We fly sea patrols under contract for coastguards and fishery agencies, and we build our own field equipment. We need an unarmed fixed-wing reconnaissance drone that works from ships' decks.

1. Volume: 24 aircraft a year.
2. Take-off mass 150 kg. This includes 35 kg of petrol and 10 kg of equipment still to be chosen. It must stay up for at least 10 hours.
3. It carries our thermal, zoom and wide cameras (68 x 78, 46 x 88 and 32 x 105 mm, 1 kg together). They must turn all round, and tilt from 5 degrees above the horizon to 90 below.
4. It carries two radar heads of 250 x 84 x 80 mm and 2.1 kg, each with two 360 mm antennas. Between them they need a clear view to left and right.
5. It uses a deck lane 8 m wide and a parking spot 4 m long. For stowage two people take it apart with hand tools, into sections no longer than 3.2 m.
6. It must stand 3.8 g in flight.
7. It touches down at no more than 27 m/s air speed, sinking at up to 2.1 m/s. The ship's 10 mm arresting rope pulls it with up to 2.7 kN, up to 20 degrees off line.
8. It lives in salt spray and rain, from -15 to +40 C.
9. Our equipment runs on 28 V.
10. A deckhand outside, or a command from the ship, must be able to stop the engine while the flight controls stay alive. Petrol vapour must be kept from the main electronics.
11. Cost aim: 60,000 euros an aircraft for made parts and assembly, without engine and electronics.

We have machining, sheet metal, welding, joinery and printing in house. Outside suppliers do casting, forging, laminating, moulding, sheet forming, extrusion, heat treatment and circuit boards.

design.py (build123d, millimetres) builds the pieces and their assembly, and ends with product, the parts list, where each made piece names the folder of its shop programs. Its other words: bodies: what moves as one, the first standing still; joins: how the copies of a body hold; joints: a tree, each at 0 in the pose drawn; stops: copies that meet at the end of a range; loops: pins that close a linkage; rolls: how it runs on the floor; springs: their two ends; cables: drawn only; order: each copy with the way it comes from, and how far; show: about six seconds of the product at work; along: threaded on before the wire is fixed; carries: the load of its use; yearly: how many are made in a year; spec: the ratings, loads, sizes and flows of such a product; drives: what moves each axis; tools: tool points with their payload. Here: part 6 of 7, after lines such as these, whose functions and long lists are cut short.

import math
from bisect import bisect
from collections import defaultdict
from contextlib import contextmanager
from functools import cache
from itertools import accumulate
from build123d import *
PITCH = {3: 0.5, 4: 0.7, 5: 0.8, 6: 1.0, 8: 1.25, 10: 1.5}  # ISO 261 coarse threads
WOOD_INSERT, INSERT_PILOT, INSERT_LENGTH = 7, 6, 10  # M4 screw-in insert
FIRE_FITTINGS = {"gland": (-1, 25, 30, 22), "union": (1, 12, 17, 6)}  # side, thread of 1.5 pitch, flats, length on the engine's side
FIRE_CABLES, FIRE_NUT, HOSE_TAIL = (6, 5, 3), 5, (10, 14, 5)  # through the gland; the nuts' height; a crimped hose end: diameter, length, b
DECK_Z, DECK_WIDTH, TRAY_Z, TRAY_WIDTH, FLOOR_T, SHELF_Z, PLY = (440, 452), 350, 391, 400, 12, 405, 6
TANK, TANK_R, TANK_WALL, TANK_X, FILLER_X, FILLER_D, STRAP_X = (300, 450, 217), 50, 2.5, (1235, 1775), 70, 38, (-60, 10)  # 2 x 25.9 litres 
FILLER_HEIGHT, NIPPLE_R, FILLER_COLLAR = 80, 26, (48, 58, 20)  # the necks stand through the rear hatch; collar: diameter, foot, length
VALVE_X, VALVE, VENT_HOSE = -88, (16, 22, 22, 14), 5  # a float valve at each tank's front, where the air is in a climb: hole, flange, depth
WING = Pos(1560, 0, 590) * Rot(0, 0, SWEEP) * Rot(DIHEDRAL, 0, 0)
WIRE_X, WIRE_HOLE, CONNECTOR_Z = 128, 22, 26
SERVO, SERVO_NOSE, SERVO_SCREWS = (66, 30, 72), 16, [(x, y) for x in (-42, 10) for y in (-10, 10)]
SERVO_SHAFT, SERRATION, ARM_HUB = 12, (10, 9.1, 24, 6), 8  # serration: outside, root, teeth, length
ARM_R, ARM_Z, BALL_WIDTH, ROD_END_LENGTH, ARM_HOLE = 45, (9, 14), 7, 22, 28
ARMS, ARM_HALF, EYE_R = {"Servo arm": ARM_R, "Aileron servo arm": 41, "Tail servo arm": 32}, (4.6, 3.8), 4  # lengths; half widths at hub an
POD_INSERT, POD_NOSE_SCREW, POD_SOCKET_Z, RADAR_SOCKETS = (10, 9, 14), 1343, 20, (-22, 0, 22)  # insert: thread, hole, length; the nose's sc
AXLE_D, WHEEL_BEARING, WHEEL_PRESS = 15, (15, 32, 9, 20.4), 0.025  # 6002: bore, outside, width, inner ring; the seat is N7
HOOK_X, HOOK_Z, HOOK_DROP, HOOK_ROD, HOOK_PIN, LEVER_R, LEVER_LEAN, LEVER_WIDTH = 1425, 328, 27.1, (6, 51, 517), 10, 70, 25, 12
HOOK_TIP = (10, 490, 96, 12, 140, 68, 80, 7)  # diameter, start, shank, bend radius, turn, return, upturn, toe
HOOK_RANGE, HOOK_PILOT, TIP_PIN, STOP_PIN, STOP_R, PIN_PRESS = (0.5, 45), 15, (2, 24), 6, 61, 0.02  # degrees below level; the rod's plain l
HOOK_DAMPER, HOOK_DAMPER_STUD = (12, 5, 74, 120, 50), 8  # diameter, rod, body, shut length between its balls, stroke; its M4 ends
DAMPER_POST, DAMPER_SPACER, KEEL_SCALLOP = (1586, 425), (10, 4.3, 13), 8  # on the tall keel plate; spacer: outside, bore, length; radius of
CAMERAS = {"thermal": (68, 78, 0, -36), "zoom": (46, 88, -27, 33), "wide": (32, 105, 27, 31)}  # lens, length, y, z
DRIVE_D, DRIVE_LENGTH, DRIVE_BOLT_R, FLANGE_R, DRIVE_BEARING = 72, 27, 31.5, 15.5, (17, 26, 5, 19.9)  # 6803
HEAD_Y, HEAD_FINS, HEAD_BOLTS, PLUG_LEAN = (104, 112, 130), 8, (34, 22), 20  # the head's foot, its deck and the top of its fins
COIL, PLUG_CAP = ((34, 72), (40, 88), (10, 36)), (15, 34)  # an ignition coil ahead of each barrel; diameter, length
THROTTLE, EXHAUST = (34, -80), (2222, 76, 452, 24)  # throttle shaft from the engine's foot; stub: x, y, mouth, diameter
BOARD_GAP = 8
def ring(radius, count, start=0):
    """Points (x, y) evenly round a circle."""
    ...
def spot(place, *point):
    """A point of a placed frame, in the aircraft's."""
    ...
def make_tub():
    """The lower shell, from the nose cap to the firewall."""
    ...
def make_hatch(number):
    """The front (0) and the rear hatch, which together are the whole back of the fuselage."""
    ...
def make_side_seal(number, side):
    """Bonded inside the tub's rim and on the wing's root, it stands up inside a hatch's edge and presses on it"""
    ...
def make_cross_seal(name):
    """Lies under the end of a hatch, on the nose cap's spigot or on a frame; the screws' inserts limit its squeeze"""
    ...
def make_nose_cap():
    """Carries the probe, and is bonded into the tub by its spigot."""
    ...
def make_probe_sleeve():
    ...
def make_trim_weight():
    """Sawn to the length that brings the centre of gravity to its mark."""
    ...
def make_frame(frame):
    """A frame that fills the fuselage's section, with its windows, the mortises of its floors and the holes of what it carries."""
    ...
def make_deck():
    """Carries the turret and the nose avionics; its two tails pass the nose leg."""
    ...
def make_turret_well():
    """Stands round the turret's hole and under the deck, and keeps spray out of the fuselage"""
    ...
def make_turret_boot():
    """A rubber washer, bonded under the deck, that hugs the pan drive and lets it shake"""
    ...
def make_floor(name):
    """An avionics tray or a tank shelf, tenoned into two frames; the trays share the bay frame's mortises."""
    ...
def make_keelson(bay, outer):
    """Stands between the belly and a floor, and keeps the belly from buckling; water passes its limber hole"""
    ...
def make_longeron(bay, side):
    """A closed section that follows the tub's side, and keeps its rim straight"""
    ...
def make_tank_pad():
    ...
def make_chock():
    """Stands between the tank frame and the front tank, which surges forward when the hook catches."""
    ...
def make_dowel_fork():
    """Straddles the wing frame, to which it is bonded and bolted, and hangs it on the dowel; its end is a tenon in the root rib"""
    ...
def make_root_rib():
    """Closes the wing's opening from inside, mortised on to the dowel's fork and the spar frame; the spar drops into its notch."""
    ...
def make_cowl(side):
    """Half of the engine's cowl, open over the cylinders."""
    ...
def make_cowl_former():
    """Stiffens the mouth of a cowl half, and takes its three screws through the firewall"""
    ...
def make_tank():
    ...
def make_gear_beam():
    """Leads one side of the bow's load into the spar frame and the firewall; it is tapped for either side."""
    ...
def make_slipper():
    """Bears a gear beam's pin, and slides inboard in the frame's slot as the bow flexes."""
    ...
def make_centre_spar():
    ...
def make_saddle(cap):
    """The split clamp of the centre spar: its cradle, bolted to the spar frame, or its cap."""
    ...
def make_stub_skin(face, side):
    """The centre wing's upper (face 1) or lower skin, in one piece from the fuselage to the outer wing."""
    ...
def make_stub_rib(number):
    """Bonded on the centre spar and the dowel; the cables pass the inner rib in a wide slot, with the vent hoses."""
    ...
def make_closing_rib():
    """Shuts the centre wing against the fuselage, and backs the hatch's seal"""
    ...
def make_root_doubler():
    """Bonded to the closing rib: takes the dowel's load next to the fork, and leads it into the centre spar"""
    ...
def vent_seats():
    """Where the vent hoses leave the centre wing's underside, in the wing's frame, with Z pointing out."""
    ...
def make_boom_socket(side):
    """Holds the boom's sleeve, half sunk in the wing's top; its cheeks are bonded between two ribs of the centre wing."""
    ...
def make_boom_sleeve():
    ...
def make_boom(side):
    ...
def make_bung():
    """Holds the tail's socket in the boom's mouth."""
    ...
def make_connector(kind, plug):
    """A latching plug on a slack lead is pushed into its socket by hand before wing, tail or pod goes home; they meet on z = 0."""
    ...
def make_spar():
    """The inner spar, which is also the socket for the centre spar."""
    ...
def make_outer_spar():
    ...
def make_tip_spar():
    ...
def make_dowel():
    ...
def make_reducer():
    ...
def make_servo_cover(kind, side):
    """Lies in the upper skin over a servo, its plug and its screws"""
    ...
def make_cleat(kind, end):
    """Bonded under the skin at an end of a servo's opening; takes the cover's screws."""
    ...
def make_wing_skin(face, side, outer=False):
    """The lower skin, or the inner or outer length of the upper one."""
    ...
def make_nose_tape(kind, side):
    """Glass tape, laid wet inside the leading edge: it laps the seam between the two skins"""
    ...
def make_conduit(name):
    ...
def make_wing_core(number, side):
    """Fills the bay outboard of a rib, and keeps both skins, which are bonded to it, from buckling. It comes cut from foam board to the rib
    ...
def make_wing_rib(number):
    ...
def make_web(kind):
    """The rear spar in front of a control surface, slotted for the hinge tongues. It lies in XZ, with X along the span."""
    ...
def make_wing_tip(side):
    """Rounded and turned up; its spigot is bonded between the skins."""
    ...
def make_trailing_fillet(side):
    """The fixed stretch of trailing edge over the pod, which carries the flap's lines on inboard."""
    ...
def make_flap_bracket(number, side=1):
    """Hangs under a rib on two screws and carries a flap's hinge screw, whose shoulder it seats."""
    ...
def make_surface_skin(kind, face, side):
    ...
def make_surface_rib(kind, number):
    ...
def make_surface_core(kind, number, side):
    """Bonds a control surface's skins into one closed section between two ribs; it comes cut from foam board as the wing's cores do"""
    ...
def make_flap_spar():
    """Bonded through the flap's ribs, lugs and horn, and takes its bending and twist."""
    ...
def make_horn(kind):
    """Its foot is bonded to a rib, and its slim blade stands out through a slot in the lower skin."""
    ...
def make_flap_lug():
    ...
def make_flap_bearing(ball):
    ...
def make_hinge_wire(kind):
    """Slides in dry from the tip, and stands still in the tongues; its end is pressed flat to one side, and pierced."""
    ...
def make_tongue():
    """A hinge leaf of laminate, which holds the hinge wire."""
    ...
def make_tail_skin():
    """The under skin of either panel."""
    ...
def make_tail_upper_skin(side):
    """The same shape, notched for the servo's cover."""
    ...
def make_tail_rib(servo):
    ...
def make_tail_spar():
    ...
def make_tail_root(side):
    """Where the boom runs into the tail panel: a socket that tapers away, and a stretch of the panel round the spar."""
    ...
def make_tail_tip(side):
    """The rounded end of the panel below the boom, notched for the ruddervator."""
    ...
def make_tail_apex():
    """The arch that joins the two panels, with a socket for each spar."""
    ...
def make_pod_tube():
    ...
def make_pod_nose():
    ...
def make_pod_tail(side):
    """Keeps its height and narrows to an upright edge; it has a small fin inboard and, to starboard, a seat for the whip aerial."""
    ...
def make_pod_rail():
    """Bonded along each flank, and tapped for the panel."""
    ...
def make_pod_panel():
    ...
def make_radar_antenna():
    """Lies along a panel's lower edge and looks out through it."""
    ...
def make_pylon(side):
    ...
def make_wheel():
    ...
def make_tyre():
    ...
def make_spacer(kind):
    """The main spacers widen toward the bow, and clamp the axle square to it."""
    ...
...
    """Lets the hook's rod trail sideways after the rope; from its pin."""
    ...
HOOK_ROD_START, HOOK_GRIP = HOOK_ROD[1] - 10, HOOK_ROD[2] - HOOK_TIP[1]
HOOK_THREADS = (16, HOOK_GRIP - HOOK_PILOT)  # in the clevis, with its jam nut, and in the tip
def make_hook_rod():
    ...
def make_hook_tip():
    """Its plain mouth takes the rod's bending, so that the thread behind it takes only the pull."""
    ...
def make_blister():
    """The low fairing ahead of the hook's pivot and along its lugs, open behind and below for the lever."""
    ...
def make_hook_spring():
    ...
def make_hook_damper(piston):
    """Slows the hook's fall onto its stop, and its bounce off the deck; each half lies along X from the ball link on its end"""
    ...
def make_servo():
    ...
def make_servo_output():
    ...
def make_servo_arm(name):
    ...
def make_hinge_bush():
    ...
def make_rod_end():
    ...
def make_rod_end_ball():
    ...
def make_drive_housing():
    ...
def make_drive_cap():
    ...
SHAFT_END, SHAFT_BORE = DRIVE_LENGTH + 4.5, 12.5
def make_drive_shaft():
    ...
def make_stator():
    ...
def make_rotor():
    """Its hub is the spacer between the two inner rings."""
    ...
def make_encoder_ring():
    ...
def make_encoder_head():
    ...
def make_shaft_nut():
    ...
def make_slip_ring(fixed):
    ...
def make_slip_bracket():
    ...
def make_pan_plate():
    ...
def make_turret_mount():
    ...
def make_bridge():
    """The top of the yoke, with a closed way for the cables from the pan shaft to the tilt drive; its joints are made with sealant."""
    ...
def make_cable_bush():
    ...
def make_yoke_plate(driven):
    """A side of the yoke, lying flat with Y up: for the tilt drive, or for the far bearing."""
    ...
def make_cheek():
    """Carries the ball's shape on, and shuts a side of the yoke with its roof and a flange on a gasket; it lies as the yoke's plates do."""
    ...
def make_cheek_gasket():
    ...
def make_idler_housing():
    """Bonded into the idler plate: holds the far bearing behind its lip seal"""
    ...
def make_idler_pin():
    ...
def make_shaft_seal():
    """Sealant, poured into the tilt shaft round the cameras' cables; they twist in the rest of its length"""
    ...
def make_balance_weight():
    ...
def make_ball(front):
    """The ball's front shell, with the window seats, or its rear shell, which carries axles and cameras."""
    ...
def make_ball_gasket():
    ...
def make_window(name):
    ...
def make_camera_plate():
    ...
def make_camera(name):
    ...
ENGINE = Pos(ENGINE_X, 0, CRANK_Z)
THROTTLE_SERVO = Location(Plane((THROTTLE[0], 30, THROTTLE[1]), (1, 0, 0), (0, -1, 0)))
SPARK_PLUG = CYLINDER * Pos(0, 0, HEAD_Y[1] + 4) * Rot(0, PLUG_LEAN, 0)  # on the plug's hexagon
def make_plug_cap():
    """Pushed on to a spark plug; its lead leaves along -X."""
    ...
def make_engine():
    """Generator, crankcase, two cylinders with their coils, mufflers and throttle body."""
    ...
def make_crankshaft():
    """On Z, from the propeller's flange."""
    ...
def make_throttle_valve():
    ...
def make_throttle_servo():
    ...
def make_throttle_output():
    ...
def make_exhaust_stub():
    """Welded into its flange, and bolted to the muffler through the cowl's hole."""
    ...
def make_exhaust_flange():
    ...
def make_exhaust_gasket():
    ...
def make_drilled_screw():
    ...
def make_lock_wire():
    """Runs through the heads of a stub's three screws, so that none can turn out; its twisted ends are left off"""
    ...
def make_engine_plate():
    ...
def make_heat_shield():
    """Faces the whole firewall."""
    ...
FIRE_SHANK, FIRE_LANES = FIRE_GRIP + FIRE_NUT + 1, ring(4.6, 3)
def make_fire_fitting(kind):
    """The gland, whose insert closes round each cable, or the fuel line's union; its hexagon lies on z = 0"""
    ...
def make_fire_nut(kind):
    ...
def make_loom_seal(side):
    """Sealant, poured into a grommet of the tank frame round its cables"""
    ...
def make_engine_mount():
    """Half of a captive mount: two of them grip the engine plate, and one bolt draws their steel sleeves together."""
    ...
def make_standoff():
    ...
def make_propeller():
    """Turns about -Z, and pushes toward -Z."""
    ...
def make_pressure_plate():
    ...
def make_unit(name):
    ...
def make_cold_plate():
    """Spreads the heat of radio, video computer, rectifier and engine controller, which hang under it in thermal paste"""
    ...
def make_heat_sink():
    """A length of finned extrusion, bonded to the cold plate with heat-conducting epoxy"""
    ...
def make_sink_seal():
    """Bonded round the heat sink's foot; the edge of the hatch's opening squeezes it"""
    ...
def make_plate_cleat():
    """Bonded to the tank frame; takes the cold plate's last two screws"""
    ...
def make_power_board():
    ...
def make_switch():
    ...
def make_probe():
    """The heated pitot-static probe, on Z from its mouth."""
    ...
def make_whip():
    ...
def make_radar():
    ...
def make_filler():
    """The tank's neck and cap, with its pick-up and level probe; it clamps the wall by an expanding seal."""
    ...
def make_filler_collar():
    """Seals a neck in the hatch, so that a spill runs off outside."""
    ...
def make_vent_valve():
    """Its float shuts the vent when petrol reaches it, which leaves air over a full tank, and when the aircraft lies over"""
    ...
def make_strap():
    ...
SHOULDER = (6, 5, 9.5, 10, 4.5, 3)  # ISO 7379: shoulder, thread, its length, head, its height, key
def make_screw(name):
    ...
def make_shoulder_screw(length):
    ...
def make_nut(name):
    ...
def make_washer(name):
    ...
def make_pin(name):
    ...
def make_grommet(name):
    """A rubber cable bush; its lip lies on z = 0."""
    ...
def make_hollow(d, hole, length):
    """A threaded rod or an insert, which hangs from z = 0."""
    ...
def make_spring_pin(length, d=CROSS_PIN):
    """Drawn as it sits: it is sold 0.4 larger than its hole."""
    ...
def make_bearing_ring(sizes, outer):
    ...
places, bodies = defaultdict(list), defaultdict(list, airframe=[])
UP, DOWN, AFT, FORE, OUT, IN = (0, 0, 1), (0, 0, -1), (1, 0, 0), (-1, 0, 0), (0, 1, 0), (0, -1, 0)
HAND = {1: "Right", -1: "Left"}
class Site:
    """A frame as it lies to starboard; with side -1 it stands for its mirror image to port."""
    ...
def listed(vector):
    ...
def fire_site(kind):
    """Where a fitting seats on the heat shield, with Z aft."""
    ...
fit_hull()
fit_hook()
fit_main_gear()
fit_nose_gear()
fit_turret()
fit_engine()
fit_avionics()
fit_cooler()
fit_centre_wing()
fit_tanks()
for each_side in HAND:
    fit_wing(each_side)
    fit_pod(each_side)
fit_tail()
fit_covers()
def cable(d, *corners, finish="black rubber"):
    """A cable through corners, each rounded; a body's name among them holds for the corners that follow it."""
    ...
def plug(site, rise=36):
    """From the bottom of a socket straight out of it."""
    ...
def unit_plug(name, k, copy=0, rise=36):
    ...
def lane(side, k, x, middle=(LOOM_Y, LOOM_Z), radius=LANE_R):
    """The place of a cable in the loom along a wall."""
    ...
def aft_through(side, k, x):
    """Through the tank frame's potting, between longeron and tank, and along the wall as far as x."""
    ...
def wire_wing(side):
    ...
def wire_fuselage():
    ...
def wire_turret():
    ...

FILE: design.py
def wire_engine():
    engine, gland, union = Site(ENGINE), fire_site("gland"), fire_site("union")

    def controller(k, side, number, x):
        """From a socket of the engine controller into a lane."""
        return [*unit_plug("Engine controller", k, rise=30 + 8 * k), *aft_through(side, number, x)]

    def to_engine(k, j):
        return [lane(-1, k, 1700), lane(-1, k, 1840), *(gland.point(*FIRE_LANES[j], z) for z in (-FIRE_SHANK - 16, FIRE_FITTINGS["gland"][3] + 10))]

    generator, sensors, throttle = FIRE_CABLES
    cable(generator, *unit_plug("Rectifier", 0, rise=50), *aft_through(-1, 7, 1570), *to_engine(7, 0), *plug(engine.facing((18, -47, 0), IN), 60)[::-1])
    cable(sensors, *controller(1, -1, 5, 1570), *to_engine(5, 1), *plug(engine.facing((46, -47, 0), IN), 75)[::-1])
    cable(throttle, *controller(0, -1, 6, 1570), *to_engine(6, 2), (2030, -90, 490), (2045, 50, 490), spot(ENGINE * THROTTLE_SERVO, -40, 0, -26), spot(ENGINE * THROTTLE_SERVO, -10, 0, -26))
    for side in (1, -1):  # the ignition leads
        cap, coil = Site(ENGINE * SPARK_PLUG, side), Site(ENGINE * Pos(sum(COIL[0]) / 2, COIL[1][1], sum(COIL[2]) / 2), side)
        cable(5, cap.point(-20, 0, 18.5), cap.point(-30, 0, 22), Site(ENGINE, side).point(COIL[0][1] + 14, HEAD_Y[2] + 12, 12), coil.point(0, 36, 0), coil.point(0, 0, 0))
    hose = dict(finish="#c8b040 plastic")
    feeds, levels = ([Vector(x + FILLER_X + a, b, SHELF_Z + TANK[2] + 16) for x in TANK_X] for a, b in ring(NIPPLE_R, 4)[1:3])
    rise = Vector(0, 0, 14)
    cable(8, feeds[0], feeds[0] + rise, (1380, 110, 645), (1450, 130, 600), *unit_plug("Fuel selector", 0, rise=50)[::-1], **hose)
    cable(8, feeds[1], feeds[1] + rise, (1700, 90, 648), (1590, 110, 640), (1590, 120, 540), (1535, 150, 520), *unit_plug("Fuel selector", 1, rise=30)[::-1], **hose)
    cable(8, *unit_plug("Fuel selector", 2, rise=40), *unit_plug("Fuel pump", 1, rise=30)[::-1], **hose)
    cable(3, *controller(3, 1, 5, 1440), *unit_plug("Fuel selector", 3, rise=20)[::-1])
    cable(3, *controller(4, 1, 6, 1430), (1440, 170, 600), (1390, 130, 640), (1280, 60, 652), levels[0] + rise, levels[0])
    cable(3, *controller(5, 1, 7, 1640), (1660, 240, 625), (1740, 120, 650), levels[1] + rise, levels[1])
    wing, u = Site(WING), WIRE_X - 20
    for x, seat, shift, over in zip(TANK_X, vent_seats(), (-9.5, 9.5), ([(1380, 70, 640), (1440, 80, 650), (1590, 90, 655), (1635, 100, 650)], [])):
        top = Vector(x + VALVE_X, 18, SHELF_Z + TANK[2] + VALVE[3] - 4)
        cable(VENT_HOSE, top, top + Vector(0, 30, 0), *over, (1655 + shift, 240, 630), wing.point(u + shift, 310, 12), wing.point(u + shift, 400, 12), spot(WING * seat, 0, 0, -30), spot(WING * seat, 0, 0, 10), **hose)
    ends = -FIRE_SHANK - HOSE_TAIL[1], FIRE_FITTINGS["union"][3] + HOSE_TAIL[1]
    cable(8, *unit_plug("Fuel pump", 2, rise=50), *(lane(1, 8, x) for x in (1570, 1700, 1840)), union.point(0, 0, ends[0] - 24), union.point(0, 0, ends[0]), **hose)
    cable(9, union.point(0, 0, ends[1]), union.point(0, 0, ends[1] + 20), (2040, 60, 468), engine.point(80, 30, -125), engine.point(80, -70, -118), engine.point(80, -70, THROTTLE[1]), engine.point(80, -30, THROTTLE[1]),
          finish="stainless steel")  # braided, and fire-sleeved


for each_side in HAND:
    wire_wing(each_side)
wire_fuselage()
wire_turret()
wire_engine()


if __name__ == "__main__":
    assembly = Compound(children=[
        *[at * make_tub() for at in places["Tub"]],  # Tub
        *[at * make_hatch(0) for at in places["Front hatch"]],  # Front hatch
        *[at * make_hatch(1) for at in places["Rear hatch"]],  # Rear hatch
        *[at * make_nose_cap() for at in places["Nose cap"]],  # Nose cap
        *[at * make_probe_sleeve() for at in places["Probe sleeve"]],  # Probe sleeve
        *[at * make_probe() for at in places["Probe"]],  # Probe
        *[at * make_frame("nose") for at in places["Nose frame"]],  # Nose frame
        *[at * make_frame("turret") for at in places["Turret frame"]],  # Turret frame
        *[at * make_frame("gear") for at in places["Gear frame"]],  # Gear frame
        *[at * make_frame("bay") for at in places["Bay frame"]],  # Bay frame
        *[at * make_frame("tank") for at in places["Tank frame"]],  # Tank frame
        *[at * make_frame("wing") for at in places["Wing frame"]],  # Wing frame
        *[at * make_frame("spar") for at in places["Spar frame"]],  # Spar frame
        *[at * make_frame("fire") for at in places["Fire frame"]],  # Fire frame
        *[at * make_deck() for at in places["Deck"]],  # Deck
        *[at * make_turret_well() for at in places["Turret well"]],  # Turret well
        *[at * make_turret_boot() for at in places["Turret boot"]],  # Turret boot
        *[at * make_floor("front tray") for at in places["Front tray"]],  # Front tray
        *[at * make_floor("rear tray") for at in places["Rear tray"]],  # Rear tray
        *[at * make_floor("front shelf") for at in places["Front shelf"]],  # Front shelf
        *[at * make_floor("rear shelf") for at in places["Rear shelf"]],  # Rear shelf
        *[at * make_root_rib() for at in places["Root rib"]],  # Root rib
        *[at * make_dowel_fork() for at in places["Dowel fork"]],  # Dowel fork
        *[at * make_keelson("front", False) for at in places["Front centre keelson"]],  # Front centre keelson
        *[at * make_keelson("front", True) for at in places["Front side keelson"]],  # Front side keelson
        *[at * make_keelson("rear", False) for at in places["Rear centre keelson"]],  # Rear centre keelson
        *[at * make_keelson("rear", True) for at in places["Rear side keelson"]],  # Rear side keelson
        *[at * make_longeron("front", 1) for at in places["Right front longeron"]],  # Right front longeron
        *[at * make_longeron("rear", 1) for at in places["Right rear longeron"]],  # Right rear longeron
        *[at * make_longeron("front", -1) for at in places["Left front longeron"]],  # Left front longeron
        *[at * make_longeron("rear", -1) for at in places["Left rear longeron"]],  # Left rear longeron
        *[at * make_tank() for at in places["Tank"]],  # Tank
        *[at * make_gear_beam() for at in places["Gear beam"]],  # Gear beam
        *[at * make_slipper() for at in places["Slipper"]],  # Slipper
        *[at * make_centre_spar() for at in places["Centre spar"]],  # Centre spar
        *[at * make_saddle(False) for at in places["Saddle"]],  # Saddle
        *[at * make_saddle(True) for at in places["Saddle cap"]],  # Saddle cap
        *[at * make_boom_sleeve() for at in places["Boom sleeve"]],  # Boom sleeve
        *[at * make_boom(1) for at in places["Boom"]],  # Boom
        *[at * make_boom(-1) for at in places["Left boom"]],  # Left boom
        *[at * make_dowel() for at in places["Dowel"]],  # Dowel
        *[at * make_spar() for at in places["Inner spar"]],  # Inner spar
        *[at * make_outer_spar() for at in places["Outer spar"]],  # Outer spar
        *[at * make_tip_spar() for at in places["Tip spar"]],  # Tip spar
        *[at * make_flap_spar() for at in places["Flap spar"]],  # Flap spar
        *[at * make_reducer() for at in places["Spar reducer"]],  # Spar reducer
        *[at * make_wing_rib(0) for at in places["Wing rib 1"]],  # Wing rib 1
        *[at * make_wing_rib(1) for at in places["Wing rib 2"]],  # Wing rib 2
        *[at * make_wing_rib(2) for at in places["Wing rib 3"]],  # Wing rib 3
        *[at * make_wing_rib(3) for at in places["Wing rib 4"]],  # Wing rib 4
        *[at * make_wing_rib(4) for at in places["Wing rib 5"]],  # Wing rib 5
        *[at * make_wing_rib(5) for at in places["Wing rib 6"]],  # Wing rib 6
        *[at * make_wing_rib(6) for at in places["Wing rib 7"]],  # Wing rib 7
        *[at * make_wing_rib(7) for at in places["Wing rib 8"]],  # Wing rib 8
        *[at * make_wing_rib(8) for at in places["Wing rib 9"]],  # Wing rib 9
        *[at * make_wing_rib(9) for at in places["Wing rib 10"]],  # Wing rib 10
        *[at * make_wing_rib(10) for at in places["Wing rib 11"]],  # Wing rib 11
        *[at * make_wing_rib(11) for at in places["Wing rib 12"]],  # Wing rib 12

        *[at * make_web("flap") for at in places["Flap web"]],  # Flap web
        *[at * make_web("aileron") for at in places["Aileron web"]],  # Aileron web
        *[at * make_web("tail") for at in places["Tail web"]],  # Tail web
        *[at * make_flap_bracket(0) for at in places["Flap bracket 1"]],  # Flap bracket 1
        *[at * make_flap_bracket(1) for at in places["Flap bracket 2"]],  # Flap bracket 2
        *[at * make_flap_bracket(0, -1) for at in places["Left flap bracket 1"]],  # Left flap bracket 1
        *[at * make_flap_bracket(1, -1) for at in places["Left flap bracket 2"]],  # Left flap bracket 2
        *[at * make_surface_rib("flap", 0) for at in places["Flap rib 1"]],  # Flap rib 1
        *[at * make_surface_rib("flap", 1) for at in places["Flap rib 2"]],  # Flap rib 2
        *[at * make_surface_rib("flap", 2) for at in places["Flap rib 3"]],  # Flap rib 3
        *[at * make_surface_rib("flap", 3) for at in places["Flap rib 4"]],  # Flap rib 4
        *[at * make_horn("flap") for at in places["Flap horn"]],  # Flap horn
        *[at * make_surface_rib("aileron", 0) for at in places["Aileron rib 1"]],  # Aileron rib 1
        *[at * make_surface_rib("aileron", 1) for at in places["Aileron rib 2"]],  # Aileron rib 2
        *[at * make_surface_rib("aileron", 2) for at in places["Aileron rib 3"]],  # Aileron rib 3
        *[at * make_horn("aileron") for at in places["Aileron horn"]],  # Aileron horn
        *[at * make_hinge_wire("aileron") for at in places["Aileron hinge wire"]],  # Aileron hinge wire
        *[at * make_surface_rib("tail", 0) for at in places["Ruddervator rib 1"]],  # Ruddervator rib 1
        *[at * make_surface_rib("tail", 1) for at in places["Ruddervator rib 2"]],  # Ruddervator rib 2
        *[at * make_surface_rib("tail", 2) for at in places["Ruddervator rib 3"]],  # Ruddervator rib 3
        *[at * make_horn("tail") for at in places["Ruddervator horn"]],  # Ruddervator horn
        *[at * make_hinge_wire("tail") for at in places["Ruddervator hinge wire"]],  # Ruddervator hinge wire
        *[at * make_flap_lug() for at in places["Flap lug"]],  # Flap lug
        *[at * make_tongue() for at in places["Hinge tongue"]],  # Hinge tongue
        *[at * make_cowl(1) for at in places["Right cowl"]],  # Right cowl
        *[at * make_stub_skin(-1, 1) for at in places["Right stub lower skin"]],  # Right stub lower skin
        *[at * make_stub_skin(1, 1) for at in places["Right stub upper skin"]],  # Right stub upper skin
        *[at * make_nose_tape("stub", 1) for at in places["Right stub tape"]],  # Right stub tape
        *[at * make_boom_socket(1) for at in places["Right boom socket"]],  # Right boom socket
        *[at * make_stub_rib(0) for at in places["Stub rib 1"]],  # Stub rib 1
        *[at * make_stub_rib(1) for at in places["Stub rib 2"]],  # Stub rib 2
        *[at * make_stub_rib(2) for at in places["Stub rib 3"]],  # Stub rib 3
        *[at * make_closing_rib() for at in places["Closing rib"]],  # Closing rib
        *[at * make_root_doubler() for at in places["Root doubler"]],  # Root doubler
        *[at * make_wing_skin(1, 1) for at in places["Right wing upper skin"]],  # Right wing upper skin
        *[at * make_surface_skin("flap", 1, 1) for at in places["Right flap upper skin"]],  # Right flap upper skin
        *[at * make_surface_skin("aileron", 1, 1) for at in places["Right aileron upper skin"]],  # Right aileron upper skin
        *[at * make_surface_skin("tail", 1, 1) for at in places["Right ruddervator upper skin"]],  # Right ruddervator upper skin
        *[at * make_wing_skin(-1, 1) for at in places["Right wing lower skin"]],  # Right wing lower skin
        *[at * make_surface_skin("flap", -1, 1) for at in places["Right flap lower skin"]],  # Right flap lower skin
        *[at * make_surface_skin("aileron", -1, 1) for at in places["Right aileron lower skin"]],  # Right aileron lower skin
        *[at * make_surface_skin("tail", -1, 1) for at in places["Right ruddervator lower skin"]],  # Right ruddervator lower skin
        *[at * make_wing_tip(1) for at in places["Right wing tip"]],  # Right wing tip
        *[at * make_trailing_fillet(1) for at in places["Right trailing fillet"]],  # Right trailing fillet
        *[at * make_tail_root(1) for at in places["Right tail root"]],  # Right tail root
        *[at * make_tail_tip(1) for at in places["Right tail tip"]],  # Right tail tip
        *[at * make_pod_tail(1) for at in places["Right pod tail"]],  # Right pod tail
        *[at * make_pylon(1) for at in places["Right pylon"]],  # Right pylon
        *[at * make_cowl(-1) for at in places["Left cowl"]],  # Left cowl
        *[at * make_cowl_former() for at in places["Cowl former"]],  # Cowl former
        *[at * make_stub_skin(-1, -1) for at in places["Left stub lower skin"]],  # Left stub lower skin
        *[at * make_stub_skin(1, -1) for at in places["Left stub upper skin"]],  # Left stub upper skin
        *[at * make_nose_tape("stub", -1) for at in places["Left stub tape"]],  # Left stub tape
        *[at * make_boom_socket(-1) for at in places["Left boom socket"]],  # Left boom socket
        *[at * make_wing_skin(1, -1) for at in places["Left wing upper skin"]],  # Left wing upper skin
        *[at * make_surface_skin("flap", 1, -1) for at in places["Left flap upper skin"]],  # Left flap upper skin
        *[at * make_surface_skin("aileron", 1, -1) for at in places["Left aileron upper skin"]],  # Left aileron upper skin
        *[at * make_surface_skin("tail", 1, -1) for at in places["Left ruddervator upper skin"]],  # Left ruddervator upper skin
        *[at * make_wing_skin(-1, -1) for at in places["Left wing lower skin"]],  # Left wing lower skin
        *[at * make_surface_skin("flap", -1, -1) for at in places["Left flap lower skin"]],  # Left flap lower skin
        *[at * make_surface_skin("aileron", -1, -1) for at in places["Left aileron lower skin"]],  # Left aileron lower skin
        *[at * make_surface_skin("tail", -1, -1) for at in places["Left ruddervator lower skin"]],  # Left ruddervator lower skin
        *[at * make_wing_tip(-1) for at in places["Left wing tip"]],  # Left wing tip
        *[at * make_trailing_fillet(-1) for at in places["Left trailing fillet"]],  # Left trailing fillet
        *[at * make_tail_root(-1) for at in places["Left tail root"]],  # Left tail root
        *[at * make_tail_tip(-1) for at in places["Left tail tip"]],  # Left tail tip
        *[at * make_pod_tail(-1) for at in places["Left pod tail"]],  # Left pod tail
        *[at * make_pylon(-1) for at in places["Left pylon"]],  # Left pylon
        *[at * make_tail_skin() for at in places["Tail skin"]],  # Tail skin
        *[at * make_tail_spar() for at in places["Tail spar"]],  # Tail spar
        *[at * make_tail_rib(False) for at in places["Tail rib"]],  # Tail rib
        *[at * make_tail_rib(True) for at in places["Tail servo rib"]],  # Tail servo rib
        *[at * make_tail_apex() for at in places["Tail apex"]],  # Tail apex
        *[at * make_pod_tube() for at in places["Pod tube"]],  # Pod tube
        *[at * make_pod_nose() for at in places["Pod nose"]],  # Pod nose
        *[at * make_pod_rail() for at in places["Pod rail"]],  # Pod rail
        *[at * make_pod_panel() for at in places["Pod panel"]],  # Pod panel
        *[at * make_wheel() for at in places["Wheel"]],  # Wheel
        *[at * make_tyre() for at in places["Tyre"]],  # Tyre
        *[at * make_spacer("bearing") for at in places["Bearing spacer"]],  # Bearing spacer
        *[at * make_spacer("main") for at in places["Main axle spacer"]],  # Main axle spacer
        *[at * make_spacer("nose") for at in places["Nose axle spacer"]],  # Nose axle spacer
        *[at * make_axle() for at in places["Axle"]],  # Axle
        *[at * make_bow() for at in places["Bow"]],  # Bow
        *[at * make_strut() for at in places["Strut"]],  # Strut
        *[at * make_nose_leg() for at in places["Nose leg"]],  # Nose leg
        *[at * make_collar() for at in places["Collar"]],  # Collar
        *[at * make_spring_seat() for at in places["Spring seat"]],  # Spring seat
        *[at * make_nose_block() for at in places["Nose block"]],  # Nose block
        *[at * make_steering_plate() for at in places["Steering plate"]],  # Steering plate
        *[at * make_steering_arm() for at in places["Steering arm"]],  # Steering arm
        *[at * make_keel(True) for at in places["Tall keel plate"]],  # Tall keel plate
        *[at * make_keel(False) for at in places["Low keel plate"]],  # Low keel plate
        *[at * make_hook_lever() for at in places["Hook lever"]],  # Hook lever
        *[at * make_hook_rod() for at in places["Hook rod"]],  # Hook rod
        *[at * make_hook_tip() for at in places["Hook tip"]],  # Hook tip
        *[at * make_blister() for at in places["Blister"]],  # Blister
        *[at * make_drive_housing() for at in places["Drive housing"]],  # Drive housing
        *[at * make_drive_cap() for at in places["Drive cap"]],  # Drive cap
        *[at * make_drive_shaft() for at in places["Drive shaft"]],  # Drive shaft
        *[at * make_idler_pin() for at in places["Idler pin"]],  # Idler pin
        *[at * make_idler_housing() for at in places["Idler housing"]],  # Idler housing
        *[at * make_slip_bracket() for at in places["Slip ring bracket"]],  # Slip ring bracket
        *[at * make_pan_plate() for at in places["Pan plate"]],  # Pan plate
        *[at * make_bridge() for at in places["Bridge"]],  # Bridge
        *[at * make_yoke_plate(True) for at in places["Drive side plate"]],  # Drive side plate
        *[at * make_yoke_plate(False) for at in places["Idler side plate"]],  # Idler side plate
        *[at * make_cheek() for at in places["Cheek"]],  # Cheek
        *[at * make_cheek_gasket() for at in places["Cheek gasket"]],  # Cheek gasket
        *[at * make_ball(True) for at in places["Front ball shell"]],  # Front ball shell
        *[at * make_ball(False) for at in places["Rear ball shell"]],  # Rear ball shell
        *[at * make_ball_gasket() for at in places["Ball gasket"]],  # Ball gasket
        *[at * make_camera_plate() for at in places["Camera plate"]],  # Camera plate
        *[at * make_exhaust_stub() for at in places["Exhaust stub"]],  # Exhaust stub
        *[at * make_exhaust_flange() for at in places["Exhaust flange"]],  # Exhaust flange
        *[at * make_engine_plate() for at in places["Engine plate"]],  # Engine plate
        *[at * make_heat_shield() for at in places["Heat shield"]],  # Heat shield
        *[at * make_standoff() for at in places["Standoff"]],  # Standoff
        *[at * make_pressure_plate() for at in places["Pressure plate"]],  # Pressure plate
        *[at * make_wing_skin(1, 1, True) for at in places["Right outer wing upper skin"]],  # Right outer wing upper skin
        *[at * make_tail_upper_skin(1) for at in places["Right tail upper skin"]],  # Right tail upper skin
        *[at * make_servo_cover("flap", 1) for at in places["Right flap servo cover"]],  # Right flap servo cover
        *[at * make_servo_cover("aileron", 1) for at in places["Right aileron servo cover"]],  # Right aileron servo cover
        *[at * make_servo_cover("tail", 1) for at in places["Right tail servo cover"]],  # Right tail servo cover
        *[at * make_wing_skin(1, -1, True) for at in places["Left outer wing upper skin"]],  # Left outer wing upper skin
        *[at * make_tail_upper_skin(-1) for at in places["Left tail upper skin"]],  # Left tail upper skin
        *[at * make_servo_cover("flap", -1) for at in places["Left flap servo cover"]],  # Left flap servo cover
        *[at * make_servo_cover("aileron", -1) for at in places["Left aileron servo cover"]],  # Left aileron servo cover
        *[at * make_servo_cover("tail", -1) for at in places["Left tail servo cover"]],  # Left tail servo cover
        *[at * make_cleat("flap", 0) for at in places["Flap cleat 1"]],  # Flap cleat 1
        *[at * make_cleat("flap", 1) for at in places["Flap cleat 2"]],  # Flap cleat 2
        *[at * make_cleat("aileron", 0) for at in places["Aileron cleat 1"]],  # Aileron cleat 1
        *[at * make_cleat("aileron", 1) for at in places["Aileron cleat 2"]],  # Aileron cleat 2
        *[at * make_cleat("tail", 0) for at in places["Tail cleat 1"]],  # Tail cleat 1
        *[at * make_bung() for at in places["Boom bung"]],  # Boom bung
        *[at * make_chock() for at in places["Chock"]],  # Chock
        *[at * make_tank_pad() for at in places["Tank pad"]],  # Tank pad
        *[at * make_cold_plate() for at in places["Cold plate"]],  # Cold plate
        *[at * make_heat_sink() for at in places["Heat sink"]],  # Heat sink
        *[at * make_plate_cleat() for at in places["Plate cleat"]],  # Plate cleat
        *[at * make_trim_weight() for at in places["Trim weight"]],  # Trim weight
        *[at * make_balance_weight() for at in places["Balance weight"]],  # Balance weight
        *[at * make_power_board() for at in places["Power board"]],  # Power board
        *[at * make_servo() for at in places["Servo"]],  # Servo
        *[at * make_servo_output() for at in places["Servo output"]],  # Servo output
        *[at * make_servo() for at in places["Flap servo"]],  # Flap servo
        *[at * make_servo_output() for at in places["Flap servo output"]],  # Flap servo output
        *[at * make_servo() for at in places["Clutch servo"]],  # Clutch servo
        *[at * make_servo_output() for at in places["Clutch servo output"]],  # Clutch servo output
        *[at * make_servo() for at in places["Steering servo"]],  # Steering servo
        *[at * make_servo_output() for at in places["Steering servo output"]],  # Steering servo output
        *[at * make_connector("root", True) for at in places["Root plug"]],  # Root plug
        *[at * make_connector("root", False) for at in places["Root socket"]],  # Root socket
        *[at * make_connector("pod", True) for at in places["Pod plug"]],  # Pod plug
        *[at * make_connector("pod", False) for at in places["Pod socket"]],  # Pod socket
        *[at * make_radar_antenna() for at in places["Radar antenna"]],  # Radar antenna
        *[at * make_spring_pin(HOOK_TIP[0], TIP_PIN[0]) for at in places["Spring pin 10"]],  # Spring pin 10
        *[at * make_spring_pin(30) for at in places["Spring pin 30"]],  # Spring pin 30
        *[at * make_spring_pin(32) for at in places["Spring pin 32"]],  # Spring pin 32
        *[at * make_shoulder_screw(12) for at in places["Shoulder screw 12"]],  # Shoulder screw 12
        *[at * make_shoulder_screw(20) for at in places["Shoulder screw 20"]],  # Shoulder screw 20
        *[at * make_washer("Wide washer M6") for at in places["Wide washer M6"]],  # Wide washer M6
        *[at * make_washer("Wide washer M8") for at in places["Wide washer M8"]],  # Wide washer M8
        *[at * make_servo_arm("Servo arm") for at in places["Servo arm"]],  # Servo arm
        *[at * make_servo_arm("Aileron servo arm") for at in places["Aileron servo arm"]],  # Aileron servo arm
        *[at * make_servo_arm("Tail servo arm") for at in places["Tail servo arm"]],  # Tail servo arm
        *[at * make_rod_end() for at in places["Rod end"]],  # Rod end
        *[at * make_rod_end_ball() for at in places["Rod end ball"]],  # Rod end ball
        *[at * make_hinge_bush() for at in places["Hinge bush"]],  # Hinge bush
        *[at * make_flap_bearing(False) for at in places["Flap bearing"]],  # Flap bearing
        *[at * make_flap_bearing(True) for at in places["Flap bearing ball"]],  # Flap bearing ball
        *[at * make_strut_bush() for at in places["Strut bush"]],  # Strut bush
        *[at * make_leg_bush() for at in places["Leg bush"]],  # Leg bush
        *[at * make_lip_seal(20) for at in places["Lip seal 20"]],  # Lip seal 20
        *[at * make_lip_seal(40) for at in places["Lip seal 40"]],  # Lip seal 40
        *[at * make_hollow(WOOD_INSERT, 4, INSERT_LENGTH) for at in places["Wood insert"]],  # Wood insert
        *[at * make_hollow(POD_INSERT[0], 6, POD_INSERT[2]) for at in places["Pylon insert"]],  # Pylon insert
        *[at * make_hook_spring() for at in places["Hook spring"]],  # Hook spring
        *[at * make_hook_damper(False) for at in places["Hook damper"]],  # Hook damper
        *[at * make_hook_damper(True) for at in places["Hook damper rod"]],  # Hook damper rod
        *[at * make_hollow(*DAMPER_SPACER) for at in places["Damper spacer"]],  # Damper spacer
        *[at * make_clevis() for at in places["Clevis"]],  # Clevis
        *[at * make_leg_spring() for at in places["Leg spring"]],  # Leg spring
        *[at * make_damper(False) for at in places["Damper"]],  # Damper
        *[at * make_damper(True) for at in places["Damper rod"]],  # Damper rod
        *[at * make_stator() for at in places["Stator"]],  # Stator
        *[at * make_rotor() for at in places["Rotor"]],  # Rotor
        *[at * make_encoder_ring() for at in places["Encoder ring"]],  # Encoder ring
        *[at * make_encoder_head() for at in places["Encoder head"]],  # Encoder head
        *[at * make_shaft_nut() for at in places["Shaft nut"]],  # Shaft nut
        *[at * make_slip_ring(True) for at in places["Slip ring"]],  # Slip ring
        *[at * make_slip_ring(False) for at in places["Slip ring rotor"]],  # Slip ring rotor
        *[at * make_turret_mount() for at in places["Turret mount"]],  # Turret mount
        *[at * make_engine_mount() for at in places["Engine mount"]],  # Engine mount
        *[at * make_camera("thermal") for at in places["Thermal camera"]],  # Thermal camera
        *[at * make_camera("zoom") for at in places["Zoom camera"]],  # Zoom camera
        *[at * make_camera("wide") for at in places["Wide camera"]],  # Wide camera
        *[at * make_window("large") for at in places["Large window"]],  # Large window
        *[at * make_window("medium") for at in places["Medium window"]],  # Medium window
        *[at * make_window("small") for at in places["Small window"]],  # Small window
        *[at * make_engine() for at in places["Engine"]],  # Engine
        *[at * make_plug_cap() for at in places["Plug cap"]],  # Plug cap
        *[at * make_crankshaft() for at in places["Crankshaft"]],  # Crankshaft
        *[at * make_throttle_valve() for at in places["Throttle valve"]],  # Throttle valve
        *[at * make_throttle_servo() for at in places["Throttle servo"]],  # Throttle servo
        *[at * make_throttle_output() for at in places["Throttle servo output"]],  # Throttle servo output
        *[at * make_propeller() for at in places["Propeller"]],  # Propeller
        *[at * make_exhaust_gasket() for at in places["Exhaust gasket"]],  # Exhaust gasket
        *[at * make_drilled_screw() for at in places["Drilled screw"]],  # Drilled screw
        *[at * make_lock_wire() for at in places["Lock wire"]],  # Lock wire
        *[at * make_unit("Battery") for at in places["Battery"]],  # Battery
        *[at * make_unit("Autopilot") for at in places["Autopilot"]],  # Autopilot
        *[at * make_unit("Radio") for at in places["Radio"]],  # Radio
        *[at * make_unit("Video computer") for at in places["Video computer"]],  # Video computer
        *[at * make_unit("Altimeter") for at in places["Altimeter"]],  # Altimeter
        *[at * make_unit("Satellite antenna") for at in places["Satellite antenna"]],  # Satellite antenna
        *[at * make_unit("Axis driver") for at in places["Axis driver"]],  # Axis driver
        *[at * make_unit("Air data unit") for at in places["Air data unit"]],  # Air data unit
        *[at * make_unit("Rectifier") for at in places["Rectifier"]],  # Rectifier
        *[at * make_unit("Fuel pump") for at in places["Fuel pump"]],  # Fuel pump
        *[at * make_unit("Fuel selector") for at in places["Fuel selector"]],  # Fuel selector
        *[at * make_unit("Engine controller") for at in places["Engine controller"]],  # Engine controller
        *[at * make_hollow(6, 3.2, BOARD_GAP) for at in places["Board spacer"]],  # Board spacer
        *[at * make_switch() for at in places["Switch"]],  # Switch
        *[at * make_radar() for at in places["Radar"]],  # Radar
        *[at * make_whip() for at in places["Whip aerial"]],  # Whip aerial
        *[at * make_filler() for at in places["Filler"]],  # Filler
        *[at * make_filler_collar() for at in places["Filler collar"]],  # Filler collar
        *[at * make_vent_valve() for at in places["Vent valve"]],  # Vent valve
        *[at * make_grommet("loom") for at in places["Loom grommet"]],  # Loom grommet
        *[at * make_loom_seal(1) for at in places["Right loom seal"]],  # Right loom seal
        *[at * make_loom_seal(-1) for at in places["Left loom seal"]],  # Left loom seal
        *[at * make_shaft_seal() for at in places["Shaft seal"]],  # Shaft seal
        *[at * make_cable_bush() for at in places["Cable bush"]],  # Cable bush
        *[at * make_fire_fitting("gland") for at in places["Firewall gland"]],  # Firewall gland
        *[at * make_fire_nut("gland") for at in places["Gland nut"]],  # Gland nut
        *[at * make_fire_fitting("union") for at in places["Firewall union"]],  # Firewall union
        *[at * make_fire_nut("union") for at in places["Union nut"]],  # Union nut
        *[at * make_grommet("wall") for at in places["Wall grommet"]],  # Wall grommet
        *[at * make_grommet("lead") for at in places["Lead grommet"]],  # Lead grommet
        *[at * make_strap() for at in places["Strap"]],  # Strap
        *[at * make_side_seal(0, 1) for at in places["Right front seal"]],  # Right front seal
        *[at * make_side_seal(1, 1) for at in places["Right rear seal"]],  # Right rear seal
        *[at * make_side_seal(0, -1) for at in places["Left front seal"]],  # Left front seal
        *[at * make_side_seal(1, -1) for at in places["Left rear seal"]],  # Left rear seal
        *[at * make_cross_seal("nose") for at in places["Nose seal"]],  # Nose seal
        *[at * make_cross_seal("tank") for at in places["Tank seal"]],  # Tank seal
        *[at * make_cross_seal("fire") for at in places["Fire seal"]],  # Fire seal
        *[at * make_sink_seal() for at in places["Sink seal"]],  # Sink seal
        *[at * make_wing_core(0, 1) for at in places["Right wing core 1"]],  # Right wing core 1
        *[at * make_wing_core(1, 1) for at in places["Right wing core 2"]],  # Right wing core 2
        *[at * make_wing_core(2, 1) for at in places["Right wing core 3"]],  # Right wing core 3
        *[at * make_wing_core(3, 1) for at in places["Right wing core 4"]],  # Right wing core 4
        *[at * make_wing_core(4, 1) for at in places["Right wing core 5"]],  # Right wing core 5
        *[at * make_wing_core(5, 1) for at in places["Right wing core 6"]],  # Right wing core 6
        *[at * make_wing_core(6, 1) for at in places["Right wing core 7"]],  # Right wing core 7
        *[at * make_wing_core(7, 1) for at in places["Right wing core 8"]],  # Right wing core 8
        *[at * make_wing_core(8, 1) for at in places["Right wing core 9"]],  # Right wing core 9
        *[at * make_wing_core(9, 1) for at in places["Right wing core 10"]],  # Right wing core 10
        *[at * make_wing_core(10, 1) for at in places["Right wing core 11"]],  # Right wing core 11
        *[at * make_surface_core("flap", 0, 1) for at in places["Right flap core 1"]],  # Right flap core 1
        *[at * make_surface_core("flap", 1, 1) for at in places["Right flap core 2"]],  # Right flap core 2
        *[at * make_surface_core("flap", 2, 1) for at in places["Right flap core 3"]],  # Right flap core 3
        *[at * make_surface_core("aileron", 0, 1) for at in places["Right aileron core 1"]],  # Right aileron core 1
        *[at * make_surface_core("aileron", 1, 1) for at in places["Right aileron core 2"]],  # Right aileron core 2
        *[at * make_surface_core("tail", 0, 1) for at in places["Right ruddervator core 1"]],  # Right ruddervator core 1
        *[at * make_surface_core("tail", 1, 1) for at in places["Right ruddervator core 2"]],  # Right ruddervator core 2
        *[at * make_nose_tape("wing", 1) for at in places["Right wing tape"]],  # Right wing tape
        *[at * make_nose_tape("tail", 1) for at in places["Right tail tape"]],  # Right tail tape
        *[at * make_wing_core(0, -1) for at in places["Left wing core 1"]],  # Left wing core 1
        *[at * make_wing_core(1, -1) for at in places["Left wing core 2"]],  # Left wing core 2
        *[at * make_wing_core(2, -1) for at in places["Left wing core 3"]],  # Left wing core 3
        *[at * make_wing_core(3, -1) for at in places["Left wing core 4"]],  # Left wing core 4
        *[at * make_wing_core(4, -1) for at in places["Left wing core 5"]],  # Left wing core 5
        *[at * make_wing_core(5, -1) for at in places["Left wing core 6"]],  # Left wing core 6
        *[at * make_wing_core(6, -1) for at in places["Left wing core 7"]],  # Left wing core 7
        *[at * make_wing_core(7, -1) for at in places["Left wing core 8"]],  # Left wing core 8
        *[at * make_wing_core(8, -1) for at in places["Left wing core 9"]],  # Left wing core 9
        *[at * make_wing_core(9, -1) for at in places["Left wing core 10"]],  # Left wing core 10
        *[at * make_wing_core(10, -1) for at in places["Left wing core 11"]],  # Left wing core 11
        *[at * make_surface_core("flap", 0, -1) for at in places["Left flap core 1"]],  # Left flap core 1
        *[at * make_surface_core("flap", 1, -1) for at in places["Left flap core 2"]],  # Left flap core 2
        *[at * make_surface_core("flap", 2, -1) for at in places["Left flap core 3"]],  # Left flap core 3
        *[at * make_surface_core("aileron", 0, -1) for at in places["Left aileron core 1"]],  # Left aileron core 1
        *[at * make_surface_core("aileron", 1, -1) for at in places["Left aileron core 2"]],  # Left aileron core 2
        *[at * make_surface_core("tail", 0, -1) for at in places["Left ruddervator core 1"]],  # Left ruddervator core 1
        *[at * make_surface_core("tail", 1, -1) for at in places["Left ruddervator core 2"]],  # Left ruddervator core 2
        *[at * make_nose_tape("wing", -1) for at in places["Left wing tape"]],  # Left wing tape
        *[at * make_nose_tape("tail", -1) for at in places["Left tail tape"]],  # Left tail tape
        *[at * make_conduit("inner") for at in places["Inner conduit"]],  # Inner conduit
        *[at * make_conduit("outer") for at in places["Outer conduit"]],  # Outer conduit
        *[at * make_bearing_ring(WHEEL_BEARING, False) for at in places["Bearing 6002 inner ring"]],  # Bearing 6002 inner ring
        *[at * make_bearing_ring(WHEEL_BEARING, True) for at in places["Bearing 6002 outer ring"]],  # Bearing 6002 outer ring
        *[at * make_bearing_ring(DRIVE_BEARING, False) for at in places["Bearing 6803 inner ring"]],  # Bearing 6803 inner ring
        *[at * make_bearing_ring(DRIVE_BEARING, True) for at in places["Bearing 6803 outer ring"]],  # Bearing 6803 outer ring
        *[at * make_nut("ISO7040 M6") for at in places["ISO7040 M6"]],  # ISO7040 M6
        *[at * make_nut("ISO7040 M5") for at in places["ISO7040 M5"]],  # ISO7040 M5
        *[at * make_pin("ISO2338 10x28") for at in places["ISO2338 10x28"]],  # ISO2338 10x28
        *[at * make_pin("ISO2338 10x22") for at in places["ISO2338 10x22"]],  # ISO2338 10x22
        *[at * make_pin("ISO2338 4x12") for at in places["ISO2338 4x12"]],  # ISO2338 4x12
        *[at * make_pin("ISO2338 4x28") for at in places["ISO2338 4x28"]],  # ISO2338 4x28
        *[at * make_pin("ISO2338 6x12") for at in places["ISO2338 6x12"]],  # ISO2338 6x12
        *[at * make_pin("ISO2338 6x28") for at in places["ISO2338 6x28"]],  # ISO2338 6x28
        *[at * make_nut("ISO4035 M4") for at in places["ISO4035 M4"]],  # ISO4035 M4
        *[at * make_nut("ISO4035 M6") for at in places["ISO4035 M6"]],  # ISO4035 M6
        *[at * make_nut("ISO4035 M6x0.75") for at in places["ISO4035 M6x0.75"]],  # ISO4035 M6x0.75
        *[at * make_screw("ISO4762 M3x10") for at in places["ISO4762 M3x10"]],  # ISO4762 M3x10
        *[at * make_screw("ISO4762 M5x16") for at in places["ISO4762 M5x16"]],  # ISO4762 M5x16
        *[at * make_screw("ISO4762 M6x10") for at in places["ISO4762 M6x10"]],  # ISO4762 M6x10
        *[at * make_screw("ISO4762 M6x16") for at in places["ISO4762 M6x16"]],  # ISO4762 M6x16
        *[at * make_screw("ISO4762 M6x30") for at in places["ISO4762 M6x30"]],  # ISO4762 M6x30
        *[at * make_screw("ISO4762 M6x45") for at in places["ISO4762 M6x45"]],  # ISO4762 M6x45
        *[at * make_screw("ISO4762 M6x70") for at in places["ISO4762 M6x70"]],  # ISO4762 M6x70
        *[at * make_screw("ISO4762 M6x80") for at in places["ISO4762 M6x80"]],  # ISO4762 M6x80
        *[at * make_screw("ISO4762 M8x40") for at in places["ISO4762 M8x40"]],  # ISO4762 M8x40
        *[at * make_screw("ISO4762 M8x45") for at in places["ISO4762 M8x45"]],  # ISO4762 M8x45
        *[at * make_washer("ISO7089 M10") for at in places["ISO7089 M10"]],  # ISO7089 M10
        *[at * make_washer("ISO7089 M4") for at in places["ISO7089 M4"]],  # ISO7089 M4
        *[at * make_washer("ISO7089 M6") for at in places["ISO7089 M6"]],  # ISO7089 M6
        *[at * make_screw("ISO7380 M3x10") for at in places["ISO7380 M3x10"]],  # ISO7380 M3x10
        *[at * make_screw("ISO7380 M3x12") for at in places["ISO7380 M3x12"]],  # ISO7380 M3x12
        *[at * make_screw("ISO7380 M3x8") for at in places["ISO7380 M3x8"]],  # ISO7380 M3x8
        *[at * make_screw("ISO7380 M4x10") for at in places["ISO7380 M4x10"]],  # ISO7380 M4x10
        *[at * make_screw("ISO7380 M4x12") for at in places["ISO7380 M4x12"]],  # ISO7380 M4x12
        *[at * make_screw("ISO7380 M4x16") for at in places["ISO7380 M4x16"]],  # ISO7380 M4x16
        *[at * make_screw("ISO7380 M4x20") for at in places["ISO7380 M4x20"]],  # ISO7380 M4x20
        *[at * make_screw("ISO7380 M4x30") for at in places["ISO7380 M4x30"]],  # ISO7380 M4x30
        *[at * make_screw("ISO7380 M5x16") for at in places["ISO7380 M5x16"]],  # ISO7380 M5x16
        *[at * make_screw("ISO7380 M5x20") for at in places["ISO7380 M5x20"]],  # ISO7380 M5x20
        *[at * make_screw("ISO7380 M6x30") for at in places["ISO7380 M6x30"]],  # ISO7380 M6x30
        *[at * make_screw("ISO7380 M8x25") for at in places["ISO7380 M8x25"]],  # ISO7380 M8x25
        *[at * make_screw("ISO7380 M8x30") for at in places["ISO7380 M8x30"]],  # ISO7380 M8x30
        *[at * make_screw("ISO7380 M10x20") for at in places["ISO7380 M10x20"]],  # ISO7380 M10x20
        *[at * make_hollow(4, 0, 50) for at in places["ROD M4x50"]],  # ROD M4x50
        *[at * make_hollow(4, 0, 70) for at in places["ROD M4x70"]],  # ROD M4x70
        *[at * make_hollow(4, 0, 80) for at in places["ROD M4x80"]],  # ROD M4x80
        *[at * make_hollow(4, 0, 90) for at in places["ROD M4x90"]],  # ROD M4x90
        *[at * make_screw("TAPPING 2.9x13") for at in places["TAPPING 2.9x13"]],  # TAPPING 2.9x13
        *[at * make_screw("TAPPING 2.9x16") for at in places["TAPPING 2.9x16"]],  # TAPPING 2.9x16
        *[at * make_screw("TAPPING 2.9x6.5") for at in places["TAPPING 2.9x6.5"]],  # TAPPING 2.9x6.5
        *[at * make_screw("TAPPING 2.9x9.5") for at in places["TAPPING 2.9x9.5"]],  # TAPPING 2.9x9.5
        *[at * make_screw("TAPPING 3.5x16") for at in places["TAPPING 3.5x16"]],  # TAPPING 3.5x16
    ])


# ---------------------------------------------------------------- Product

GREY, DARK, BLACK, METAL, WOOD, NYLON, FOAM = "#707673 paint", "#3c3f3e paint", "#1b1c1c paint", "aluminium", "plywood", "white plastic", "#d9c98a plastic"
SERVO_NAME, THROTTLE_NAME = "sealed servo actuator 28 V 8 N m, 300:1, with position sensor", "servo 7.4 V 0.8 N m"
FLAP_SERVO_NAME = "sealed servo actuator 28 V 16 N m, 600:1, with position sensor"
ROOT_CONNECTOR_NAME, POD_CONNECTOR_NAME = (f"sealed push-pull latching connector, keyed plug and socket, {count} contacts 5 A and one coaxial" for count in (12, 4))
FLAP_BEARING_NAME, FOAM_NAME, TAPE_NAME = "spherical plain bearing GE 6, stainless, PTFE-lined", "rigid polyurethane foam board of 32 kg/m3, cut to shape", "glass tape 35 wide in epoxy resin"
CLUTCH_SERVO_NAME = "sealed servo actuator 28 V 8 N m, 300:1, with position sensor and electromagnetic clutch"
STEERING_SERVO_NAME = "sealed servo actuator 28 V 8 N m, 300:1, with an overload clutch that slips at 16 N m, and a position sensor on its output"
ENGINE_NAME = "petrol motor, flat twin 170 cc 12 kW with 800 W generator, ignition coils, throttle body and flanged mufflers"
MOTOR_NAME, SLIP_RING_NAME, ROD_END_NAME = "frameless brushless motor 54 x 8, 28 V 0.3 N m", "capsule slip ring 24 x 2 A, with pairs for Ethernet", "ball link M4 female, 11 mm head"
SEALANT_NAME, CONDUIT_NAME = "two-part polysulfide potting resin, fuel-proof", "thin-walled tube 20 x 0.5, cut to length"
WHEEL_BEARING_NAME = "ball bearing 6002-2RS C3, 15 x 32 x 9, stainless, sealed"
DAMPER_NAME = "hydraulic damper 15 mm, stroke 40, 1100 N, with eyes"
HOOK_DAMPER_NAME = "hydraulic damper 12 mm, stroke 50, both ways 50 N at 50 mm/s, relieved at 100 N, with M4 ends"
SIDE_SEAL_NAME, CROSS_SEAL_NAME = "self-adhesive lip strip, sponge rubber 16 x 2.5, from the roll", "self-adhesive closed-cell foam tape, from the roll"


def made(folder, material, finish, **more):
    return {"folder": folder, "material": material, "finish": finish, **more}


def unit(name, grams, finish, **more):
    return {"bought": name, "grams": grams, "finish": finish, **more}

def thread(d, start, end, male=False, pitch=None):
    return {"male": male, "d": d, "pitch": pitch or PITCH[d], "from": listed(start), "to": listed(end)}


def servo_arm(name, grams):
    reach = ARMS[name]
    return unit(f"servo arm {reach} mm for a 10 mm shaft with 24 teeth, tapped M4", grams, METAL, material="aluminium 7075-T6", threads=[thread(4, (reach, 0, ARM_Z[1]), (reach, 0, ARM_Z[0]))])


def mount_threads(d, height, stud):
    return [thread(d, (0, 0, height), (0, 0, height - 1.7 * d)), thread(d, (0, 0, 0), (0, 0, -stud), True)]


def camera_threads(name):
    return [thread(3, (x, 0, 0), (x, 0, 7)) for x in (4 - CAMERAS[name][0] / 2, CAMERAS[name][0] / 2 - 4)]


def fire_threads(kind, male):
    return [thread(FIRE_FITTINGS[kind][1], (0, 0, -FIRE_SHANK if male else FIRE_NUT), (0, 0, 0), male, 1.5)]


def shoulder_threads(length):
    return [thread(SHOULDER[1], (0, 0, -length), (0, 0, -length - SHOULDER[2]), True)]


SHAFT_THREAD = [thread(17, (0, 0, SHAFT_END), (0, 0, DRIVE_LENGTH - 1), True, 1)]
SERVO_THREADS = [thread(4, (x, y, 0), (x, y, -9)) for x, y in SERVO_SCREWS]
OUTPUT_THREADS = [thread(4, (0, 0, ARM_Z[0] + SERRATION[3]), (0, 0, ARM_Z[0] + SERRATION[3] - 11))]
ROD_THREADS = [thread(6, (0, 0, z), (0, 0, z + run), True) for z, run in ((0, HOOK_THREADS[0]), (HOOK_ROD[2] - HOOK_ROD_START, -HOOK_THREADS[1]))]
DAMPER_THREADS = [thread(4, (ROD_END_LENGTH, 0, 0), (ROD_END_LENGTH - HOOK_DAMPER_STUD, 0, 0), True)]
pieces = {
    "Tub": made("tub", "PPSU", GREY),
    "Front hatch": made("front_hatch", "PC", GREY),
    "Rear hatch": made("rear_hatch", "PPSU", GREY),
    "Nose cap": made("nose_cap", "PA12", GREY),
    "Probe sleeve": made("probe_sleeve", "phenolic laminate", GREY),
    "Nose frame": made("nose_frame", "plywood", WOOD),
    "Turret frame": made("turret_frame", "plywood", WOOD),
    "Gear frame": made("gear_frame", "plywood", WOOD),
    "Bay frame": made("bay_frame", "plywood", WOOD),
    "Tank frame": made("tank_frame", "plywood", WOOD),
    "Wing frame": made("wing_frame", "plywood", WOOD),
    "Spar frame": made("spar_frame", "plywood", WOOD),
    "Fire frame": made("fire_frame", "plywood", WOOD),
    "Deck": made("deck", "plywood", WOOD),
    "Turret well": made("turret_well", "PA12", BLACK),
    "Turret boot": made("turret_boot", "rubber EPDM", "black rubber"),
    "Front tray": made("front_tray", "plywood", WOOD),
    "Rear tray": made("rear_tray", "plywood", WOOD),
    "Front shelf": made("front_shelf", "plywood", WOOD),
    "Rear shelf": made("rear_shelf", "plywood", WOOD),
    "Root rib": made("root_rib", "plywood", WOOD),
    "Dowel fork": made("dowel_fork", "aluminium 6061-T6", METAL),
    "Front centre keelson": made("front_centre_keelson", "plywood", WOOD),
    "Front side keelson": made("front_side_keelson", "plywood", WOOD),
    "Rear centre keelson": made("rear_centre_keelson", "plywood", WOOD),
    "Rear side keelson": made("rear_side_keelson", "plywood", WOOD),
    "Right front longeron": made("right_front_longeron", "PA12", NYLON),
    "Right rear longeron": made("right_rear_longeron", "PA12", NYLON),
    "Left front longeron": made("left_front_longeron", "PA12", NYLON),
    "Left rear longeron": made("left_rear_longeron", "PA12", NYLON),
    "Tank": made("tank", "HDPE", "white plastic"),
    "Gear beam": made("gear_beam", "aluminium 7075-T6", METAL),
    "Slipper": made("slipper", "PA12", NYLON),
    "Centre spar": made("centre_spar", "aluminium 7075-T6", METAL),
    "Saddle": made("saddle", "aluminium 6061-T6", METAL),
    "Saddle cap": made("saddle_cap", "aluminium 6061-T6", METAL),
    "Boom sleeve": made("boom_sleeve", "aluminium 6061-T6", GREY),
    "Boom": made("boom", "aluminium 7075-T6", GREY),
    "Left boom": made("left_boom", "aluminium 7075-T6", GREY),
    "Dowel": made("dowel", "aluminium 7075-T6", METAL),
    "Inner spar": made("inner_spar", "aluminium 7075-T6", METAL),
    "Outer spar": made("outer_spar", "aluminium 7075-T6", METAL),
    "Tip spar": made("tip_spar", "aluminium 7075-T6", METAL),
    "Flap spar": made("flap_spar", "aluminium 7075-T6", METAL),
    "Spar reducer": made("spar_reducer", "aluminium 6061-T6", METAL),
    "Wing rib 1": made("wing_rib_1", "plywood", WOOD),
    "Wing rib 2": made("wing_rib_2", "plywood", WOOD),
    "Wing rib 3": made("wing_rib_3", "plywood", WOOD),
    "Wing rib 4": made("wing_rib_4", "plywood", WOOD),
    "Wing rib 5": made("wing_rib_5", "plywood", WOOD),
    "Wing rib 6": made("wing_rib_6", "plywood", WOOD),
    "Wing rib 7": made("wing_rib_7", "plywood", WOOD),
    "Wing rib 8": made("wing_rib_8", "plywood", WOOD),
    "Wing rib 9": made("wing_rib_9", "plywood", WOOD),
    "Wing rib 10": made("wing_rib_10", "plywood", WOOD),
    "Wing rib 11": made("wing_rib_11", "plywood", WOOD),
    "Wing rib 12": made("wing_rib_12", "plywood", WOOD),
    "Flap web": made("flap_web", "plywood", "#2c2e2d paint"),
    "Aileron web": made("aileron_web", "plywood", "#2c2e2d paint"),
    "Tail web": made("tail_web", "plywood", "#2c2e2d paint"),
    "Flap bracket 1": made("flap_bracket_1", "aluminium 6061-T6", METAL),
    "Flap bracket 2": made("flap_bracket_2", "aluminium 6061-T6", METAL),
    "Left flap bracket 1": made("left_flap_bracket_1", "aluminium 6061-T6", METAL),
    "Left flap bracket 2": made("left_flap_bracket_2", "aluminium 6061-T6", METAL),
    "Flap rib 1": made("flap_rib_1", "plywood", GREY),
    "Flap rib 2": made("flap_rib_2", "plywood", GREY),
    "Flap rib 3": made("flap_rib_3", "plywood", GREY),
    "Flap rib 4": made("flap_rib_4", "plywood", GREY),
    "Flap horn": made("flap_horn", "aluminium 6061-T6", METAL),
    "Aileron rib 1": made("aileron_rib_1", "plywood", GREY),
    "Aileron rib 2": made("aileron_rib_2", "plywood", GREY),
    "Aileron rib 3": made("aileron_rib_3", "plywood", GREY),
    "Aileron horn": made("aileron_horn", "aluminium 6061-T6", METAL),
    "Aileron hinge wire": made("aileron_hinge_wire", "stainless steel 316", "stainless steel"),
    "Ruddervator rib 1": made("ruddervator_rib_1", "plywood", GREY),
    "Ruddervator rib 2": made("ruddervator_rib_2", "plywood", GREY),
    "Ruddervator rib 3": made("ruddervator_rib_3", "plywood", GREY),
    "Ruddervator horn": made("ruddervator_horn", "aluminium 6061-T6", METAL),
    "Ruddervator hinge wire": made("ruddervator_hinge_wire", "stainless steel 316", "stainless steel"),
    "Flap lug": made("flap_lug", "aluminium 6061-T6", METAL),
    "Hinge tongue": made("hinge_tongue", "phenolic laminate", "dark grey plastic"),
    "Right cowl": made("right_cowl", "aluminium 5052-H32", GREY),
    "Right stub lower skin": made("right_stub_lower_skin", "PC", GREY),
    "Right stub upper skin": made("right_stub_upper_skin", "PC", GREY),
    "Right stub tape": unit(TAPE_NAME, 5, NYLON, material="fabric"),
    "Right boom socket": made("right_boom_socket", "PA12", GREY),
    "Stub rib 1": made("stub_rib_1", "plywood", WOOD),
    "Stub rib 2": made("stub_rib_2", "plywood", WOOD),
    "Stub rib 3": made("stub_rib_3", "plywood", WOOD),
    "Closing rib": made("closing_rib", "plywood", WOOD),
    "Root doubler": made("root_doubler", "plywood", WOOD),
    "Right wing upper skin": made("right_wing_upper_skin", "PC", GREY),
    "Right flap upper skin": made("right_flap_upper_skin", "PC", GREY),
    "Right aileron upper skin": made("right_aileron_upper_skin", "PC", GREY),
    "Right ruddervator upper skin": made("right_ruddervator_upper_skin", "PC", GREY),
    "Right wing lower skin": made("right_wing_lower_skin", "PC", GREY),
    "Right flap lower skin": made("right_flap_lower_skin", "PC", GREY),
    "Right aileron lower skin": made("right_aileron_lower_skin", "PC", GREY),
